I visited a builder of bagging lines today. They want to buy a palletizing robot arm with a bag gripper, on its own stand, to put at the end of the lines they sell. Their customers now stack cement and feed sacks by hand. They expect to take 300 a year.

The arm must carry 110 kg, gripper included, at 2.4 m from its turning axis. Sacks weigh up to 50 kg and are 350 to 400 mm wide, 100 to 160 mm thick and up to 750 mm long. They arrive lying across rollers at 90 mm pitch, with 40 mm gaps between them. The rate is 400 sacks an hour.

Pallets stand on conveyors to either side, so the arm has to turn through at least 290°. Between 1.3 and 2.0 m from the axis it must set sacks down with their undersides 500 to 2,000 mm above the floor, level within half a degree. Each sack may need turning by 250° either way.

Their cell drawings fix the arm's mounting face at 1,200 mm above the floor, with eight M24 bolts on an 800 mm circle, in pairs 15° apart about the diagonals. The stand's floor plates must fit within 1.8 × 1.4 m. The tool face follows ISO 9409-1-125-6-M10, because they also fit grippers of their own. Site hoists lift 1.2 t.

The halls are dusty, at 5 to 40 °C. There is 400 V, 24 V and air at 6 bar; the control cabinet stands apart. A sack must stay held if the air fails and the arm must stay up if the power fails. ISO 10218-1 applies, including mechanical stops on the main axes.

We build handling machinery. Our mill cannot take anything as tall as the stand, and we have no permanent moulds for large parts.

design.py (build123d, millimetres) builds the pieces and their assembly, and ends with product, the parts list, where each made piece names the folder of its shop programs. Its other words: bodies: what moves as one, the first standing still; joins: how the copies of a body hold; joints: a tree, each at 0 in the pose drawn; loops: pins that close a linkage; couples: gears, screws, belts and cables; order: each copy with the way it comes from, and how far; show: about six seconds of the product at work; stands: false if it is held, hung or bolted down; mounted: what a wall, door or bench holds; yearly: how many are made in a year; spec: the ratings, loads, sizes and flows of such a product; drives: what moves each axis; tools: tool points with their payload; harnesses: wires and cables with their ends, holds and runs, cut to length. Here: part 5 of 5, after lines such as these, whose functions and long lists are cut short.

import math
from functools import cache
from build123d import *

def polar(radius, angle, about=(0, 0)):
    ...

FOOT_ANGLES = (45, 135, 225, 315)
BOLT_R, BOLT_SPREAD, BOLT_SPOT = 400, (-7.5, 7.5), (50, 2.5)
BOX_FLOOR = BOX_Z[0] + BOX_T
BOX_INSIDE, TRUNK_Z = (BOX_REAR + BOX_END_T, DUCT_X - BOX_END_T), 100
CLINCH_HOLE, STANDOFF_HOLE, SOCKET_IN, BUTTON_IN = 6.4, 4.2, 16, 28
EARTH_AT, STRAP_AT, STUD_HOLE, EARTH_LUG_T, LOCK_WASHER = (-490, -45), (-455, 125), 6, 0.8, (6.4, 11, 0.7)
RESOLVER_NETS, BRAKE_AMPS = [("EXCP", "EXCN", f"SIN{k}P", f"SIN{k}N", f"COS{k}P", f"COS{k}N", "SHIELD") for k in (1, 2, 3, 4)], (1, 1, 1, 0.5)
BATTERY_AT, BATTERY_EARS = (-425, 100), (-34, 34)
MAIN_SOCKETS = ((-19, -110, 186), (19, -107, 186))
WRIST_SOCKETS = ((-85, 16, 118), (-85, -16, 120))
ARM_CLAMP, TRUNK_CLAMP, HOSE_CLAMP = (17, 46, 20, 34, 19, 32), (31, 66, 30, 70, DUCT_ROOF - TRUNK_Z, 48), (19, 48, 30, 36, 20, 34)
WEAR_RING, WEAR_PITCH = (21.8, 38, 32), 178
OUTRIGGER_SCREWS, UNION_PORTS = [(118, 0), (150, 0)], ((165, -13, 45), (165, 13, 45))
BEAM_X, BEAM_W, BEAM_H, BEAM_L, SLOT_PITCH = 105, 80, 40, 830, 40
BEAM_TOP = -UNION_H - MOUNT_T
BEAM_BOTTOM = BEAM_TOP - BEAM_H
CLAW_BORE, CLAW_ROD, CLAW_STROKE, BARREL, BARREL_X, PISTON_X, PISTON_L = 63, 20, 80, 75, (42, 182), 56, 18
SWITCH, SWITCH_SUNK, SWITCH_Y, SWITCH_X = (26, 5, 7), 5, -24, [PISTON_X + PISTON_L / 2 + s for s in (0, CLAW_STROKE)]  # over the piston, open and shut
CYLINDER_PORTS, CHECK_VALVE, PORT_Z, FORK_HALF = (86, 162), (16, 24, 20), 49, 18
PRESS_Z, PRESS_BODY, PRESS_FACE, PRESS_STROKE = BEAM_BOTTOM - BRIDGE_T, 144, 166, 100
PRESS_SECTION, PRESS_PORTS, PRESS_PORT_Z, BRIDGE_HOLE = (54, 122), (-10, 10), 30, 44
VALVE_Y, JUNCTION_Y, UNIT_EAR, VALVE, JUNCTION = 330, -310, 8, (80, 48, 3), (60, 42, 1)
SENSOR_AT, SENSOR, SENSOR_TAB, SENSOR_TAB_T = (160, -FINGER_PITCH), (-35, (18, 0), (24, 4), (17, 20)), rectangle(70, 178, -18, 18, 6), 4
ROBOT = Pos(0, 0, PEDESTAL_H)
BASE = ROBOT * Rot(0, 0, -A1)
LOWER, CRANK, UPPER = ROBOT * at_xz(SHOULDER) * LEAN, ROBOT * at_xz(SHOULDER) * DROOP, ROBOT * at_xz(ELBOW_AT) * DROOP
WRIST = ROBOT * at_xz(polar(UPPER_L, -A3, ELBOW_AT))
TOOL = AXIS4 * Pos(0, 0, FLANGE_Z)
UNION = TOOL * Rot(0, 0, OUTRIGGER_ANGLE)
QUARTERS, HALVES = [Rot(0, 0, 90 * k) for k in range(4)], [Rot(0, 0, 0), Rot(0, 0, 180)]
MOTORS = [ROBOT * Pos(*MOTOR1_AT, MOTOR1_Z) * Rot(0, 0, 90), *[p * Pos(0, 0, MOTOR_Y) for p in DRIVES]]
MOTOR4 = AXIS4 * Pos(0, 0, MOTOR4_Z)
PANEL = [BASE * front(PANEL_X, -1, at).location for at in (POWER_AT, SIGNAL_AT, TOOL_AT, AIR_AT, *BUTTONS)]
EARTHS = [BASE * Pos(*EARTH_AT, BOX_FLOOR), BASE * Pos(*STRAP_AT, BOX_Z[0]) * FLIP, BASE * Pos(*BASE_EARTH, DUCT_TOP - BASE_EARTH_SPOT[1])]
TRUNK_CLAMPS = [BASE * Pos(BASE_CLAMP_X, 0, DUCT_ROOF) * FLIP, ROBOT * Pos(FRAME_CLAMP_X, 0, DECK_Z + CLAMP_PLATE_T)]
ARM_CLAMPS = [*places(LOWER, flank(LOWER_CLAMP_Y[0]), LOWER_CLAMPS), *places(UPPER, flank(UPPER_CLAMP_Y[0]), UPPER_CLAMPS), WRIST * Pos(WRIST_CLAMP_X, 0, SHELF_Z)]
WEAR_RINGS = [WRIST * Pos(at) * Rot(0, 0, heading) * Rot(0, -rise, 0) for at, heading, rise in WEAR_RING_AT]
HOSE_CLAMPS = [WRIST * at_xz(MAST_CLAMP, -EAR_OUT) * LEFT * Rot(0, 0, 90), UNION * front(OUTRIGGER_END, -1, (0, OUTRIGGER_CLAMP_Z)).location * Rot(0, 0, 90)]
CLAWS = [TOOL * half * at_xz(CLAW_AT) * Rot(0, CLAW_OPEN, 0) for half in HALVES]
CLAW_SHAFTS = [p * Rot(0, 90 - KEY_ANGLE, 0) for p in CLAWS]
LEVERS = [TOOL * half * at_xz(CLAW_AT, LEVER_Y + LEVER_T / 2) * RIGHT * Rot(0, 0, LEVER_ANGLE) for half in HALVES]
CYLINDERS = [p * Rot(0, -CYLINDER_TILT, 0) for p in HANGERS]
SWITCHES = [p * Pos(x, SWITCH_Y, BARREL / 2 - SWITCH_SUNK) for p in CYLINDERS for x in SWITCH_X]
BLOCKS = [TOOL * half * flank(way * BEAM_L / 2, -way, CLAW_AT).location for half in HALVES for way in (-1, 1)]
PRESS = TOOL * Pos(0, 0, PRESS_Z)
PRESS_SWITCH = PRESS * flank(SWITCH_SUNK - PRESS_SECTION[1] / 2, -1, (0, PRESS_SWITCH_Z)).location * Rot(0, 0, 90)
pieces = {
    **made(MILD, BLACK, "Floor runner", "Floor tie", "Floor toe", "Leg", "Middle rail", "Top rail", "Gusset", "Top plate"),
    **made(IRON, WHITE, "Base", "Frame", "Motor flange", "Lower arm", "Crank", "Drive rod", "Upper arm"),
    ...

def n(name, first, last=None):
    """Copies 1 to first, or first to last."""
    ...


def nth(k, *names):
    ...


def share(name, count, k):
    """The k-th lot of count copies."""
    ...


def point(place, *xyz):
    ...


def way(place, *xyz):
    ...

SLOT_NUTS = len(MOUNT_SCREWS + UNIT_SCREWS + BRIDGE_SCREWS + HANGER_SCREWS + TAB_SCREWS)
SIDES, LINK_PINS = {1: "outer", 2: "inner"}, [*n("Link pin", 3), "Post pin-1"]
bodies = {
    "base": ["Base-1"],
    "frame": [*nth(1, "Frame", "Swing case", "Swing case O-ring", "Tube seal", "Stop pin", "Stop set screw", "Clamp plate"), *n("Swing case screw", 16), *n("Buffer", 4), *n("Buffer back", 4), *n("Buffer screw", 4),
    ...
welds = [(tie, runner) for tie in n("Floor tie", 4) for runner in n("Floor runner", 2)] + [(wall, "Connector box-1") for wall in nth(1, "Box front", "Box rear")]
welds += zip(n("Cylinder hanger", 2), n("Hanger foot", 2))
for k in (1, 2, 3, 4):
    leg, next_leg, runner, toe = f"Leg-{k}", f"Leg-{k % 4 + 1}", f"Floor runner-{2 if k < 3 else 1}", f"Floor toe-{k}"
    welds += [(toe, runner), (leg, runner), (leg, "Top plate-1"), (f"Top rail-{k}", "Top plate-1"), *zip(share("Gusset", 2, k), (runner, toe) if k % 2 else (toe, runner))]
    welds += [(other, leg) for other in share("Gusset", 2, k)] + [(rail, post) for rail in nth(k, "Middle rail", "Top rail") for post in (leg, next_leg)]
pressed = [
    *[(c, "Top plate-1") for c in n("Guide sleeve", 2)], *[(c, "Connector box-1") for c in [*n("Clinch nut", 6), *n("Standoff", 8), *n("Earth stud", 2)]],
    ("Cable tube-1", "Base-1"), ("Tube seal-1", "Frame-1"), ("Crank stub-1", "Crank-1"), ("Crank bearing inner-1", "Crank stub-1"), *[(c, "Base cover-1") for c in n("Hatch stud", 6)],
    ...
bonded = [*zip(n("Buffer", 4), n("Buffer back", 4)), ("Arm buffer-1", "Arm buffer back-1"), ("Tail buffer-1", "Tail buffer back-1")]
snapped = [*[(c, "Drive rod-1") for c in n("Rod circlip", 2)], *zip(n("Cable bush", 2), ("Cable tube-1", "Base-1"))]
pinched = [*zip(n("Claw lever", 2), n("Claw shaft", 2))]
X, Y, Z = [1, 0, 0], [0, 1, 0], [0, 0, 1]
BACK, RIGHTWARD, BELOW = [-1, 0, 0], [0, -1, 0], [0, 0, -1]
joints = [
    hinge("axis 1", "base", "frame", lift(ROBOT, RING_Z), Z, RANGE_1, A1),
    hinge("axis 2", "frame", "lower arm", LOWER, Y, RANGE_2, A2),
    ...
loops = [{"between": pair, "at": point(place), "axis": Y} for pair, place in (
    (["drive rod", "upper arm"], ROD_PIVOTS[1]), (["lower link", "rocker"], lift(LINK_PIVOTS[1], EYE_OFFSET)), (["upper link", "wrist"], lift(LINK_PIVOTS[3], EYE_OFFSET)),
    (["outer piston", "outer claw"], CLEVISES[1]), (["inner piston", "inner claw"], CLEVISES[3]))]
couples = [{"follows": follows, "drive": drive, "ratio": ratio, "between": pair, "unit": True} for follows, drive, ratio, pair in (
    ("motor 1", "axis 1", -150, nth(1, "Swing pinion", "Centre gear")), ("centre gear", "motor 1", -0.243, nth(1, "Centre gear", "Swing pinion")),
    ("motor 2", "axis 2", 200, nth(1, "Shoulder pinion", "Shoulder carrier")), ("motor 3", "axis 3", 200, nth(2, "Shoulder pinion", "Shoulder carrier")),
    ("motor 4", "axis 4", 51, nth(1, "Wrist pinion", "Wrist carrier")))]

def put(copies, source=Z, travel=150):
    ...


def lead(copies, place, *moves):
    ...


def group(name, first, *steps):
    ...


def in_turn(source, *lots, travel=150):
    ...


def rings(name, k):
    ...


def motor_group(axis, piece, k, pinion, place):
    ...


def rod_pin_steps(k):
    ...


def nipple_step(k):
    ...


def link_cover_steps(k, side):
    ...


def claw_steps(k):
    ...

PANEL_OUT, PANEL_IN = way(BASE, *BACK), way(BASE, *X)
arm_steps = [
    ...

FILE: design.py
    group("upper arm", "Upper arm-1", nipple_step(3), nipple_step(4), put("Wrist spacer-1", Y),
          *[step for k, side in ((1, Y), (2, RIGHTWARD)) for step in in_turn(side, f"Elbow bearing outer-{k}", f"Elbow seal-{k}", rings("Wrist bearing", k), f"Wrist seal-{k}")]),
    group("rocker journal", "Rocker journal-1", put("Elbow bearing inner-2", Y, 40)), group("elbow journal", "Elbow journal-1", put("Elbow bearing inner-1", RIGHTWARD, 40)),
    put("@upper arm", way(UPPER, *Z), 300), put("@rocker journal", RIGHTWARD), *in_turn(Y, "@elbow journal", "Tie rod-1", "Tie washer-1", "Tie nut-1", travel=330),
    *in_turn(RIGHTWARD, "Tie washer-2", "Tie nut-2", "Ring nut-2"), *in_turn(Y, "Ring nut-1", "Elbow cap-1", n("Elbow cap screw", 2)),
    group("drive rod", "Drive rod-1", *in_turn(RIGHTWARD, rings("Rod bearing", 1), rings("Rod bearing", 2), n("Rod circlip", 2), n("Wide rod seal", 2)), put(n("Rod seal", 2), Y),
          nipple_step(1), nipple_step(2)),
    put("@drive rod", way(UPPER, *BACK), 200), *rod_pin_steps(1), *rod_pin_steps(2),
    motor_group(4, "Wrist motor", 1, "Wrist pinion-1", MOTOR4),
    group("wrist", "Wrist housing-1",
          *in_turn(BELOW, nth(1, "Wrist case", "Wrist carrier"), n("Wrist case screw", 8), "Carrier dowel-1", "Tool flange-1", n("Tool flange screw", 6), "Tool dowel-1"),
          lead("@motor 4", WRIST, (0, 0, 70), (300, 0, 0)), put(n("Wrist motor screw", 4), Z, 200),
          *in_turn(RIGHTWARD, "Hose mast-1", n("Mast screw", 2))),
    put("Thrust ring-1", RIGHTWARD), lead("@wrist", WRIST, (0, -3, 0), (300, 0, 0)), put("Wrist shaft-1", RIGHTWARD, 260), *in_turn(Y, "Wrist sleeve-1", "Wrist locknut-1", "Wrist cap-1"),
    put("Post pin-1", RIGHTWARD), put("Pin locknut-4", Y),
    group("upper link", "Upper link-1", put(rings("Link bearing", 3), Y), put(rings("Link bearing", 4), RIGHTWARD)),
    group("rocker ring", "Rocker ring-1", put("Rocker ring seal-1", RIGHTWARD)),
    group("rocker", "Rocker-1", nipple_step(5), *in_turn(Y, rings("Rocker bearing", 2), "Rocker seal-1"), *in_turn(RIGHTWARD, "Rocker spacer-1", rings("Rocker bearing", 1), "Link pin-2"),
          *in_turn(Y, "Pin locknut-2", "Link pin-3"), put("Pin locknut-3", RIGHTWARD), put("@upper link", Y), *link_cover_steps(3, Y)),
    *in_turn(RIGHTWARD, "@rocker", "Rocker locknut-1", "@rocker ring", n("Rocker ring screw", 4), "Journal plug-1", "Sign plate-1", n("Sign screw", 2)), *link_cover_steps(4, RIGHTWARD),
    group("lower link", "Lower link-1", *in_turn(RIGHTWARD, rings("Link bearing", 1), rings("Link bearing", 2))),
    put("@lower link", RIGHTWARD), *link_cover_steps(1, RIGHTWARD), *link_cover_steps(2, RIGHTWARD),
    group("panel", "Connector plate-1", *in_turn(PANEL_OUT, nth(1, "Power socket", "Signal socket", "Tool socket", "Air inlet") + n("Release button", 4), n("Socket screw", 4)),
          put(["Signal socket nut-1", *n("Panel nut", 6)], PANEL_IN)),
    group("box", "Connector box-1", put([*n("Clinch nut", 6), *n("Standoff", 8), "Earth stud-1"], BELOW, 20), put("Earth stud-2", Z, 200), put("Box front-1", PANEL_IN), put("Box rear-1", PANEL_OUT)),
    put("@box", PANEL_OUT), *in_turn(PANEL_OUT, n("Sealing washer", 4), n("Box screw", 4), travel=30),
    *in_turn(Z, [*nth(1, "Measuring board", "Brake board", "Battery"), "Gland half-2"], n("Board screw", 8) + n("Battery screw", 2), travel=200), put(n("Gland screw", 3, 4), PANEL_OUT, 30),
    group("union", nth(1, "Union stator", "Union rotor"), *in_turn(BELOW, "Outrigger-1", n("Outrigger screw", 2), "Stay bush-1")),
    *in_turn(BELOW, "@union", "Union stay-1", "Stay screw-1"),
    # The harness goes in with its clamps on it, and their screws then close them from outside.
    lead("Trunk clamp-1", BASE, (0, 0, -10), (280, 0, 0), (0, 0, -200)), put("@frame clamp", Z, 60),
    lead("Arm clamp-1", LOWER, (0, -40, 0), (205, 0, 0), (0, 200, 0)), lead("Arm clamp-2", LOWER, (0, -40, 0), (-135, 0, -5), (0, 200, 0)),
    lead("Arm clamp-3", UPPER, (0, -29, 0), (-160, 0, 8), (0, 0, -200)), lead("Arm clamp-4", UPPER, (0, -29, 0), (110, 0, -12), (0, 0, -200)),
    put("Arm clamp-5", BACK), put(n("Hose clamp", 2) + n("Wear ring", 4)),
    *in_turn(Z, n("Base clamp washer", 2), n("Base clamp screw", 2)), put(n("Wrist clamp screw", 2), BELOW),
    put(n("Clamp plate screw", 2), Z, 60), put(n("Lower clamp screw", 2) + n("Fork clamp screw", 2) + n("Upper clamp screw", 4), Y),
    put(n("Hose clamp screw", 2), RIGHTWARD), put(n("Hose clamp screw", 3, 4), way(UNION, *X)),
    put("Gland half-1"), put(n("Gland screw", 2), PANEL_OUT, 30), *in_turn(PANEL_OUT, "Plate gasket-1", "@panel", n("Plate screw", 6)),
    *in_turn(Z, "Earth washer-1", "Earth nut-1", "Lid gasket-1", "Box lid-1", n("Lid screw", 4), travel=200),
    group("cover", "Base cover-1", put(n("Hatch stud", 6), Z, 20)),
    *in_turn(BELOW, "Earth washer-2", "Earth nut-2", "@cover", n("Base cover screw", 8)), *in_turn(Z, "Earth washer-3", "Earth screw-1"),
]
order = [
    {"put": n("Floor runner", 2)}, *in_turn(Z, n("Floor tie", 4), n("Floor toe", 4), n("Leg", 4), n("Gusset", 8)), put(n("Middle rail", 4), Z, 800),
    group("head", "Top plate-1", *in_turn(BELOW, *n("Top rail", 4))), *in_turn(Z, "@head", n("Guide sleeve", 2), n("Foot shim", 4)),
    *[step for step in arm_steps if "group" in step], group("arm", "Frame-1", *[step for step in arm_steps if "put" in step]),
    put("@arm"), *[lead(share(name, 2, k), BASE, (0, 0, 100), (*polar(BOLT_R, angle), 0)) for name in ("Base washer", "Base bolt") for k, angle in enumerate(FOOT_ANGLES, 1)],
    *in_turn(BELOW, "Base hatch-1", n("Hatch nut", 6), travel=250),
    *[group(f"shaft {k}", f"Claw shaft-{k}", put(f"Lever key-{k}", way(CLAW_SHAFTS[k - 1], *Z)), put(f"Claw lever-{k}", way(CLAWS[k - 1], *RIGHTWARD), 400),
            put(f"Pinch screw-{k}", way(LEVERS[k - 1], *RIGHTWARD)), put(rings("Flange bearing", 2 * k - 1), way(CLAWS[k - 1], *RIGHTWARD)),
            put(rings("Flange bearing", 2 * k), way(CLAWS[k - 1], *Y)), *[put(f"Bearing set screw-{i}", way(BLOCKS[i - 1], *X), 60) for i in (2 * k - 1, 2 * k)]) for k in SIDES],
    *[group(f"cylinder {k}", nth(k, "Claw cylinder barrel", "Claw cylinder rod") + share("Cylinder switch", 2, k)) for k in SIDES],
    *[group(f"hanger {k}", f"Hanger foot-{k}", put(f"Cylinder hanger-{k}", BELOW, 30)) for k in SIDES],
    group("gripper", "Mounting plate-1", put(n("Beam", 2), BELOW), put(n("Slot nut", SLOT_NUTS), Y, BEAM_L), put(n("Beam screw", 8)),
          *in_turn(Z, nth(1, "Valve block", "Junction box"), n("Unit screw", 4)),
          *in_turn(BELOW, "@hanger 1", "@hanger 2", "Sensor tab-1", n("Hanger screw", 8) + n("Sensor tab screw", 2)), put("Bag sensor-1"),
          *in_turn(BELOW, "Sensor nut-1", "@cylinder 1", "@cylinder 2", "@shaft 1", "@shaft 2"),
          put(n("Clevis pin", 2), RIGHTWARD, 50), put(n("Clevis pin", 3, 4), Y, 50), put(n("Clevis clip", 4), BELOW, 20),
          *in_turn(RIGHTWARD, "End plate-1", n("End screw", 4)), *in_turn(Y, "End plate-2", n("End screw", 5, 8)),
          *[put(share("Flange bearing screw", 2, k), way(place, *Z), 40) for k, place in enumerate(BLOCKS, 1)], *claw_steps(1), *claw_steps(2)),
    group("presser", nth(1, "Press cylinder body", "Press cylinder slide", "Press switch"), *in_turn(Z, "Bridge-1", n("Press cylinder screw", 4))),
    *in_turn(BELOW, "@gripper", n("Gripper screw", 6), "@presser", n("Bridge screw", 4), "Pressure plate-1", n("Pressure plate screw", 4), travel=450),
]


# ---- Wiring. The controller stands in its own cabinet with the fuses, where the stop circuit drops the drives and the brakes' release line.
# 400 V from four drives, 12 A (axes 1 to 3) and 3.5 A (axis 4): power socket, one screened cable to each motor.
# Earth: the power socket's leading contact and earth frame, which bonds shell and plate; a core to each motor, a wire to the box's stud, a strap from box to base.
# Screens: the gland clamps all eight to the box. The motors' end on the earth frame and their plugs' shells, the resolvers' on the measuring board's earthed post.
# 24 V brakes, 3.5 A: power socket, brake board (release line, 38 V clamps, a line back that reports any live brake), one pair to each motor's plug.
# 24 V service supply, live only with the cabinet's service key and the drives off: power socket, 4 A fuse, four release buttons on the connector plate.
# 24 V logic, 0.2 A, and RS-422: signal socket, measuring board (3.6 V battery behind it), one screened cable to each resolver.
# 24 V tool supply, 0.3 A, three valve outputs, seven sensor inputs, and air at 6 bar: tool socket and air inlet, rotary union, junction box and valve block.
def end(copy, by, place, at, out, **more):
    return {"on": copy, "by": by, "at": point(place, *at), "out": way(place, *out), **more}


def hold(place, at, along=X, **more):
    return {"at": point(place, *at), "along": way(place, *along), **more}


def via(place, *points):
    return [point(place, *p) for p in points]


def cable(kind, d, start, stop, nets, pins, colours, amps):
    return {"kind": kind, "d": d, "from": start, "to": stop, "cores": [[net, str(a), str(b), colour, amps * (net not in ("PE", "SHIELD"))] for net, (a, b), colour in zip(nets, pins, colours)]}


def single(name, a, b, length, kind, d, points=()):
    return {"name": name, "ends": {"a": a, "b": b}, "runs": [["a", length, *points, "b"]], "cables": [{"kind": kind, "d": d, "from": "a", "to": "b"}]}


def under_mount(x, z, heading):
    """Points of a lane between the bridge and the mounting plate."""
    return via(TOOL, *[(x, heading * y, z) for y in (-70, 20, 110)])


def valve_port(by, x, z):
    return end("Valve block-1", by, TOOL, (x, VALVE_FACE, z), RIGHTWARD)


def junction_port(by, x, z, **more):
    return end("Junction box-1", by, TOOL, (x, JUNCTION_FACE, z), Y, **more)


def motor_cables(k):
    size, d, amps = ("4x2.5", 10.1, 12) if k < 4 else ("4x0.75", 6.4, 3.5)
    plug, first = ("resolvers", 8 * k - 8) if k < 4 else ("wrist resolver", 0)
    return [cable(f"{size} screened robot cable 600 V", d, "power", f"motor {k}", (f"U{k}", f"V{k}", f"W{k}", "PE", "SHIELD"),
                  [*[(4 * k - 4 + i, i) for i in (1, 2, 3)], (f"PE{k}", "PE"), (f"S{k}", "shell")], ("brown", "black", "grey", "green-yellow", DRAIN), amps),
            cable("2x0.5 robot cable", 5, "brakes", f"motor {k}", (f"BRAKE{k}", "GND"), ((k, 4), (k + 4, 5)), CORES, BRAKE_AMPS[k - 1]),
            cable("6x0.14 screened twisted-pair robot cable", 5, plug, f"resolver {k}", RESOLVER_NETS[k - 1], [(first + i, i) for i in range(1, 8)], (*CORES[:6], DRAIN), 0.06)]


CORES = ("white", "brown", "green", "yellow", "grey", "pink", "blue", "red", "black", "violet", "grey-pink", "red-blue")
DRAIN = "clear"
TOOL_NETS = ("+24VT", "0VT", "SHUT", "OPEN", "PRESS", "OUTER_OPEN", "OUTER_SHUT", "INNER_OPEN", "INNER_SHUT", "PRESS_UP", "BAG", "AIR")
LANE_Z, HIGH_LANE_Z, ROTOR_PORT = BEAM_TOP - 24, BEAM_TOP - 9, (75, -54)
COIL = [(-230, 70, 75), (-130, 200, 50), (40, 250, 40), (200, 160, 38), (250, 0, 38), (180, -160, 38), (20, -210, 38), (-100, -130, 50), (-70, -20, 110), (0, 10, 230)]
PANEL_ON = "Plate screw-1"
VALVE_FACE, JUNCTION_FACE = VALVE_Y - VALVE[0] / 2, JUNCTION_Y + JUNCTION[0] / 2
CLAMP_SCREWS = {"Trunk clamp": nth(1, "Base clamp screw", "Clamp plate screw"), "Hose clamp": n("Hose clamp screw", 4)[::2],
                "Arm clamp": [*nth(1, "Lower clamp screw", "Fork clamp screw"), *n("Upper clamp screw", 4)[::2], "Wrist clamp screw-1"]}
clamps = {f"{name.split()[0].lower()} {k}": hold(place, (0, 0, size[4]), by=f"{name}-{k}", after=CLAMP_SCREWS[name][k - 1])
          for name, size, where in (("Trunk clamp", TRUNK_CLAMP, TRUNK_CLAMPS), ("Arm clamp", ARM_CLAMP, ARM_CLAMPS), ("Hose clamp", HOSE_CLAMP, HOSE_CLAMPS)) for k, place in enumerate(where, 1)}
guards = {f"ring {k}": hold(place, (0, 0, 0), by=f"Wear ring-{k}") for k, place in enumerate(WEAR_RINGS, 1)}
manipulator = {
    "name": "Manipulator", "after": "Hose clamp-1",
    "ends": {
        "power": end("Power socket-1", "heavy-duty", PANEL[0], (0, 0, -SOCKET_IN), BELOW, row=way(PANEL[0], *X), fitted_in_place=True, after=PANEL_ON),
        "tool": end("Tool socket-1", "M12 12", PANEL[2], (0, 0, -SOCKET_IN), BELOW, after=PANEL_ON),
        "air": end("Air inlet-1", "fitting", PANEL[3], (0, 0, -SOCKET_IN), BELOW, after=PANEL_ON),
        "earth": end("Earth stud-1", "ring M6", BASE, (*EARTH_AT, BOX_FLOOR), BACK, row=Z),
        "resolvers": {"board": "Measuring board-1", "ref": "J2"}, "wrist resolver": {"board": "Measuring board-1", "ref": "J4"},
        "brake supply": {"board": "Brake board-1", "ref": "J1"}, "brakes": {"board": "Brake board-1", "ref": "J2"},
        **{f"{name} {k}": end(f"Motor housing-{k}", plug, place, at, RIGHTWARD, **({"exit": BELOW} if k == 1 else {}))
           for k, place in enumerate(MOTORS, 1) for name, plug, at in zip(("motor", "resolver"), ("M23 8", "M12 8"), MAIN_SOCKETS)},
        **{f"{name} 4": end("Wrist motor housing-1", plug, MOTOR4, at, BELOW) for name, plug, at in zip(("motor", "resolver"), ("M17 7", "M12 8"), WRIST_SOCKETS)},
        **{name: end("Union stator-1", plug, UNION, at, X) for name, plug, at in zip(("union signals", "union air"), ("M12 12", "fitting"), UNION_PORTS)},
    },
    "holds": {**clamps, **guards, "box": hold(BASE, (-440, 0, TRUNK_Z)), "fork 1": hold(ROBOT, (115, 135, 505), (-1, 0.3, 0)), "fork 2": hold(ROBOT, (258, 470, 482), Y), "fork 3": hold(ROBOT, (258, -470, 482), RIGHTWARD)},
    "runs": [
        ["power", 140, "box"], ["power", 135, "earth"], ["tool", 205, "box"], ["air", 235, "box"], ["resolvers", 195, "box"], ["wrist resolver", 170, "box"],
        ["brakes", 155, "box"], ["power", 140, "brake supply"], ["box", 72, "trunk 1"],
        # The trunk lies in the base as one loose turn, which winds and unwinds like a clock spring and so takes most of axis 1's swing by bending.
        {"via": ["trunk 1", 1950, *via(BASE, *COIL), *via(ROBOT, (-15, 0, 400), (25, 0, 485)), "trunk 2"], "cover": "braid"},
        ["trunk 2", 210, *via(ROBOT, (200, 45, 505), (185, 115, 495)), "fork 1"],
        *[{"via": ["trunk 2", 555, *via(ROBOT, (225, s * 80, 490), (240, s * 200, 488), (250, s * 350, 470)), fork], "cover": "white sleeve"} for fork, s in (("fork 2", 1), ("fork 3", -1))],
        ["fork 1", 133, "motor 1"], ["fork 1", 160, "resolver 1"],
        *[[f"fork {k}", length, f"{name} {k}"] for k in (2, 3) for name, length in (("motor", 134), ("resolver", 155))],
        {"via": ["trunk 2", 680, *via(ROBOT, (240, 10, 560)), *via(LOWER, (0, 25, -15), (170, 40, -25)), "arm 1", 345, "arm 2"], "cover": "ties"},
        {"via": ["arm 2", 750, *via(LOWER, (810, 35, -50)), *via(UPPER, (100, 5, -35), (270, 15, 50)), "arm 3", 268, "arm 4"], "cover": "white braid"},
        {"via": ["arm 4", 620, *via(UPPER, (810, 10, -5)), *via(WRIST, (-190, 0, -110), (-90, 0, -170)), "arm 5"], "cover": "white braid"},
        ["arm 5", 105, "motor 4"], ["arm 5", 115, "resolver 4"],
        ["arm 5", 590, *via(WRIST, (115, 45, -85), (130, 52, 0), (190, 20, 85), (330, -60, 80)), "hose 1"],
        {"via": ["hose 1", *[step for name in guards for step in (WEAR_PITCH, name)], 218, "hose 2"], "cover": "conduit 16"},
        ["hose 2", 195, "union signals"], ["hose 2", 230, "union air"],
    ],
    "wires": [[net, f"power.{16 + k}", f"brake supply.{k}", f"AWG20 {colour}", sum(BRAKE_AMPS)] for k, (net, colour) in enumerate((("+24VB", "red"), ("RELEASE", "orange"), ("GND", "blue")), 1)]
    + [["WATCH", "power.20", "brake supply.4", "AWG20 white", 0.01], ["PE", "power.PE5", "earth.1", "2.5 mm2 green-yellow"]],
    "cables": [*[c for k in (1, 2, 3, 4) for c in motor_cables(k)], cable("12x0.14 robot cable", 6.3, "tool", "union signals", TOOL_NETS, [(k, k) for k in range(1, 13)], CORES, 0.3),
               {"kind": "PU hose 8x5.5", "d": 8, "from": "air", "to": "union air"}],
}
harnesses = [
    manipulator,
    {"name": "Serial link", "after": PANEL_ON, "runs": [{"via": ["socket", 130, "board"], "cover": "twisted"}],
     "ends": {"socket": end("Signal socket-1", "solder", PANEL[1], (0, 0, -SOCKET_IN), BELOW, row=way(PANEL[1], *X), pitch=2.5), "board": {"board": "Measuring board-1", "ref": "J1"}},
     "wires": [[net, f"socket.{k}", f"board.{k}", f"AWG24 {colour}", 0.2] for k, (net, colour) in enumerate(zip(("+24V", "GND", "RXP", "RXN", "TXP", "TXN"), CORES), 1)]},
    {"name": "Battery lead", "after": PANEL_ON, "runs": [["pack", 75, "board"]],
     "ends": {"pack": end("Battery-1", "lead", BASE, (*BATTERY_AT, BOX_FLOOR + 20), Z, row=way(BASE, *Y), pitch=2), "board": {"board": "Measuring board-1", "ref": "J3"}},
     "wires": [["BAT", "pack.1", "board.1", "AWG26 red", 0.02], ["GND", "pack.2", "board.2", "AWG26 black", 0.02]]},
    {"name": "Release buttons", "after": PANEL_ON, "holds": {"fan": hold(BASE, (-555, -30, 145), BACK)},
     "runs": [{"via": ["board", 155, "fan"], "cover": "sleeve"}, *[["fan", length, f"button {k}"] for k, length in enumerate((120, 90, 75, 80), 1)]],
     "ends": {"board": {"board": "Brake board-1", "ref": "J3"},
              **{f"button {k}": end(f"Release button-{k}", "solder", place, (0, 0, -BUTTON_IN), BELOW, row=way(place, *X), pitch=6) for k, place in enumerate(PANEL[4:], 1)}},
     "wires": [[net, f"board.{2 * k - 2 + pin}", f"button {k}.{pin}", f"AWG22 {colour}", amps]
               for k, amps in enumerate(BRAKE_AMPS, 1) for pin, net, colour in ((1, "FUSED", "red"), (2, f"BRAKE{k}", CORES[k - 1]))]},
    {"name": "Earth strap", "after": PANEL_ON, "runs": [["box", 240, *via(BASE, (-420, 185, 100)), "base"]], "wires": [["PE", "box.1", "base.1", "6 mm2 green-yellow"]],
     "ends": {"box": end("Earth stud-2", "ring M6", EARTHS[1], (0, 0, 0), RIGHTWARD, row=BELOW), "base": end("Earth screw-1", "ring M6", EARTHS[2], (0, 0, 0), Y, row=Z, after="Earth screw-1")}},
    single("Gripper air", end("Union rotor-1", "fitting", TOOL, (0, *ROTOR_PORT), Y), valve_port("fitting", 45, ROTOR_PORT[1]), 225, "PU hose 8x5.5", 8),
    single("Gripper signals", end("Union rotor-1", "M12 12", TOOL * HALVES[1], (0, *ROTOR_PORT), Y), junction_port("M12 12", -15, -60), 130, "12x0.14 cable", 6.3),
    single("Valve cable", junction_port("M8 6", -56, HIGH_LANE_Z), valve_port("M8 6", -56, HIGH_LANE_Z), 515, "6x0.14 cable", 4.5),
    single("Bag sensor lead", end("Bag sensor-1", "lead", TOOL, (*SENSOR_AT, BEAM_BOTTOM + SENSOR[-1][1]), Z),
           end("Junction box-1", "M8 3", TOOL, (69, JUNCTION_Y, BEAM_TOP + 28), X), 275, "3x0.14 cable", 3, via(TOOL, (160, -200, -65))),
    single("Press switch lead", end("Press switch-1", "lead", PRESS_SWITCH, (0, 0, SWITCH[2]), Z), junction_port("M8 3", 0, LANE_Z, keyed="lead length"), 200, "3x0.14 cable", 3),
]
for k, (place, x, length) in enumerate(zip(SWITCHES, (-45, 34, 45, -34), (75, 70, 480, 480)), 1):
    z = LANE_Z if k < 3 else HIGH_LANE_Z
    harnesses.append(single(f"Switch lead {k}", end(f"Cylinder switch-{k}", "lead", place, (0, 0, SWITCH[2]), Z), junction_port("M8 3", x, z, keyed="lead length"),
                            length, "3x0.14 cable", 3, under_mount(x, z, -1) if k > 2 else ()))
for k, lanes, lengths in ((1, (-23, 56), (475, 475)), (2, (25, -50), (130, 125))):
    side = 1 if k == 1 else -1
    harnesses += [single(f"Claw hose {k}{port}", end(f"Claw cylinder barrel-{k}", "fitting", CYLINDERS[k - 1], (x, side * CHECK_VALVE[1] / 2, PORT_Z), (0, side, 0)),
                         valve_port("fitting", lane, LANE_Z), length, "PU hose 6x4", 6, under_mount(lane, LANE_Z, 1) if k == 1 else ())
                  for port, x, lane, length in zip("AB", CYLINDER_PORTS, lanes, lengths)]
    harnesses.append(single(f"Press hose {k}", end("Press cylinder body-1", "fitting", PRESS, (PRESS_PORTS[k - 1], 8, PRESS_PORT_Z), Y, after="Press cylinder screw-1"),
                            valve_port("fitting", PRESS_PORTS[k - 1], PRESS_Z + PRESS_PORT_Z), 286, "PU hose 6x4", 6))

product = {
    "name": "Four-axis palletizing robot with bag gripper",
    "yearly": 300,
    "pieces": pieces,
    "bodies": bodies,
    "joins": [[*pair, kind] for kind, pairs in (("weld", welds), ("press", pressed), ("overmould", bonded), ("snap", snapped), ("clamp", pinched)) for pair in pairs],
    "joints": joints,
    "loops": loops,
    "couples": couples,
    "drives": [
        {"joint": "axis 1", "by": nth(1, "Motor stator", "Motor rotor"), "rated": 2700, "peak": 6000, "speed": 145, "brake": True},
        {"joint": "axis 2", "by": nth(2, "Motor stator", "Motor rotor"), "rated": 3700, "peak": 7000, "speed": 110, "brake": True},
        {"joint": "axis 3", "by": nth(3, "Motor stator", "Motor rotor"), "rated": 3700, "peak": 7000, "speed": 120, "brake": True},
        {"joint": "axis 4", "by": nth(1, "Wrist motor stator", "Wrist motor rotor"), "rated": 230, "peak": 500, "speed": 400, "brake": True},
        *[{"joint": f"{side} cylinder", "by": nth(k, "Claw cylinder barrel", "Claw cylinder rod"), "rated": 1590, "peak": 1870, "speed": 160} for k, side in SIDES.items()],
        {"joint": "press", "by": nth(1, "Press cylinder body", "Press cylinder slide"), "rated": 630, "peak": 750, "speed": 200},
    ],
    "tools": [{"on": "Tool flange-1", "at": point(TOOL), "payload_kg": 110}],
    "order": order,
    "harnesses": harnesses,
    "show": [
        {"move": {"axis 2": 10, "axis 3": 16}, "seconds": 0.8},
        {"move": {"outer cylinder": CLAW_STROKE, "inner cylinder": CLAW_STROKE, "press": 60}, "seconds": 0.6},
        {"move": {"axis 2": -35, "axis 3": -15}, "seconds": 0.9},
        {"move": {"axis 1": -100, "axis 4": 100}, "seconds": 1.2},
        {"move": {"axis 2": -8, "axis 3": 38}, "seconds": 0.9},
        {"move": {"outer cylinder": 0, "inner cylinder": 0, "press": 0}, "seconds": 0.6},
        {"move": {"axis 2": -30, "axis 3": -5}, "seconds": 0.7},
        {"move": {"axis 1": 0, "axis 2": 0, "axis 3": 0, "axis 4": 0}, "seconds": 1.2},
    ],
    "stands": False,
    "mounted": n("Floor runner", 2) + n("Floor toe", 4),  # by twelve M20 anchors, which belong to the floor
    # The arm weighs 925 kg; the pedestal's 490 and the gripper's 60 are estimates.
    "spec": {"grams": 1475000, "mates": [["Tool flange-1", "PCD 125"], ["Base-1", "PCD 800"]]},
}
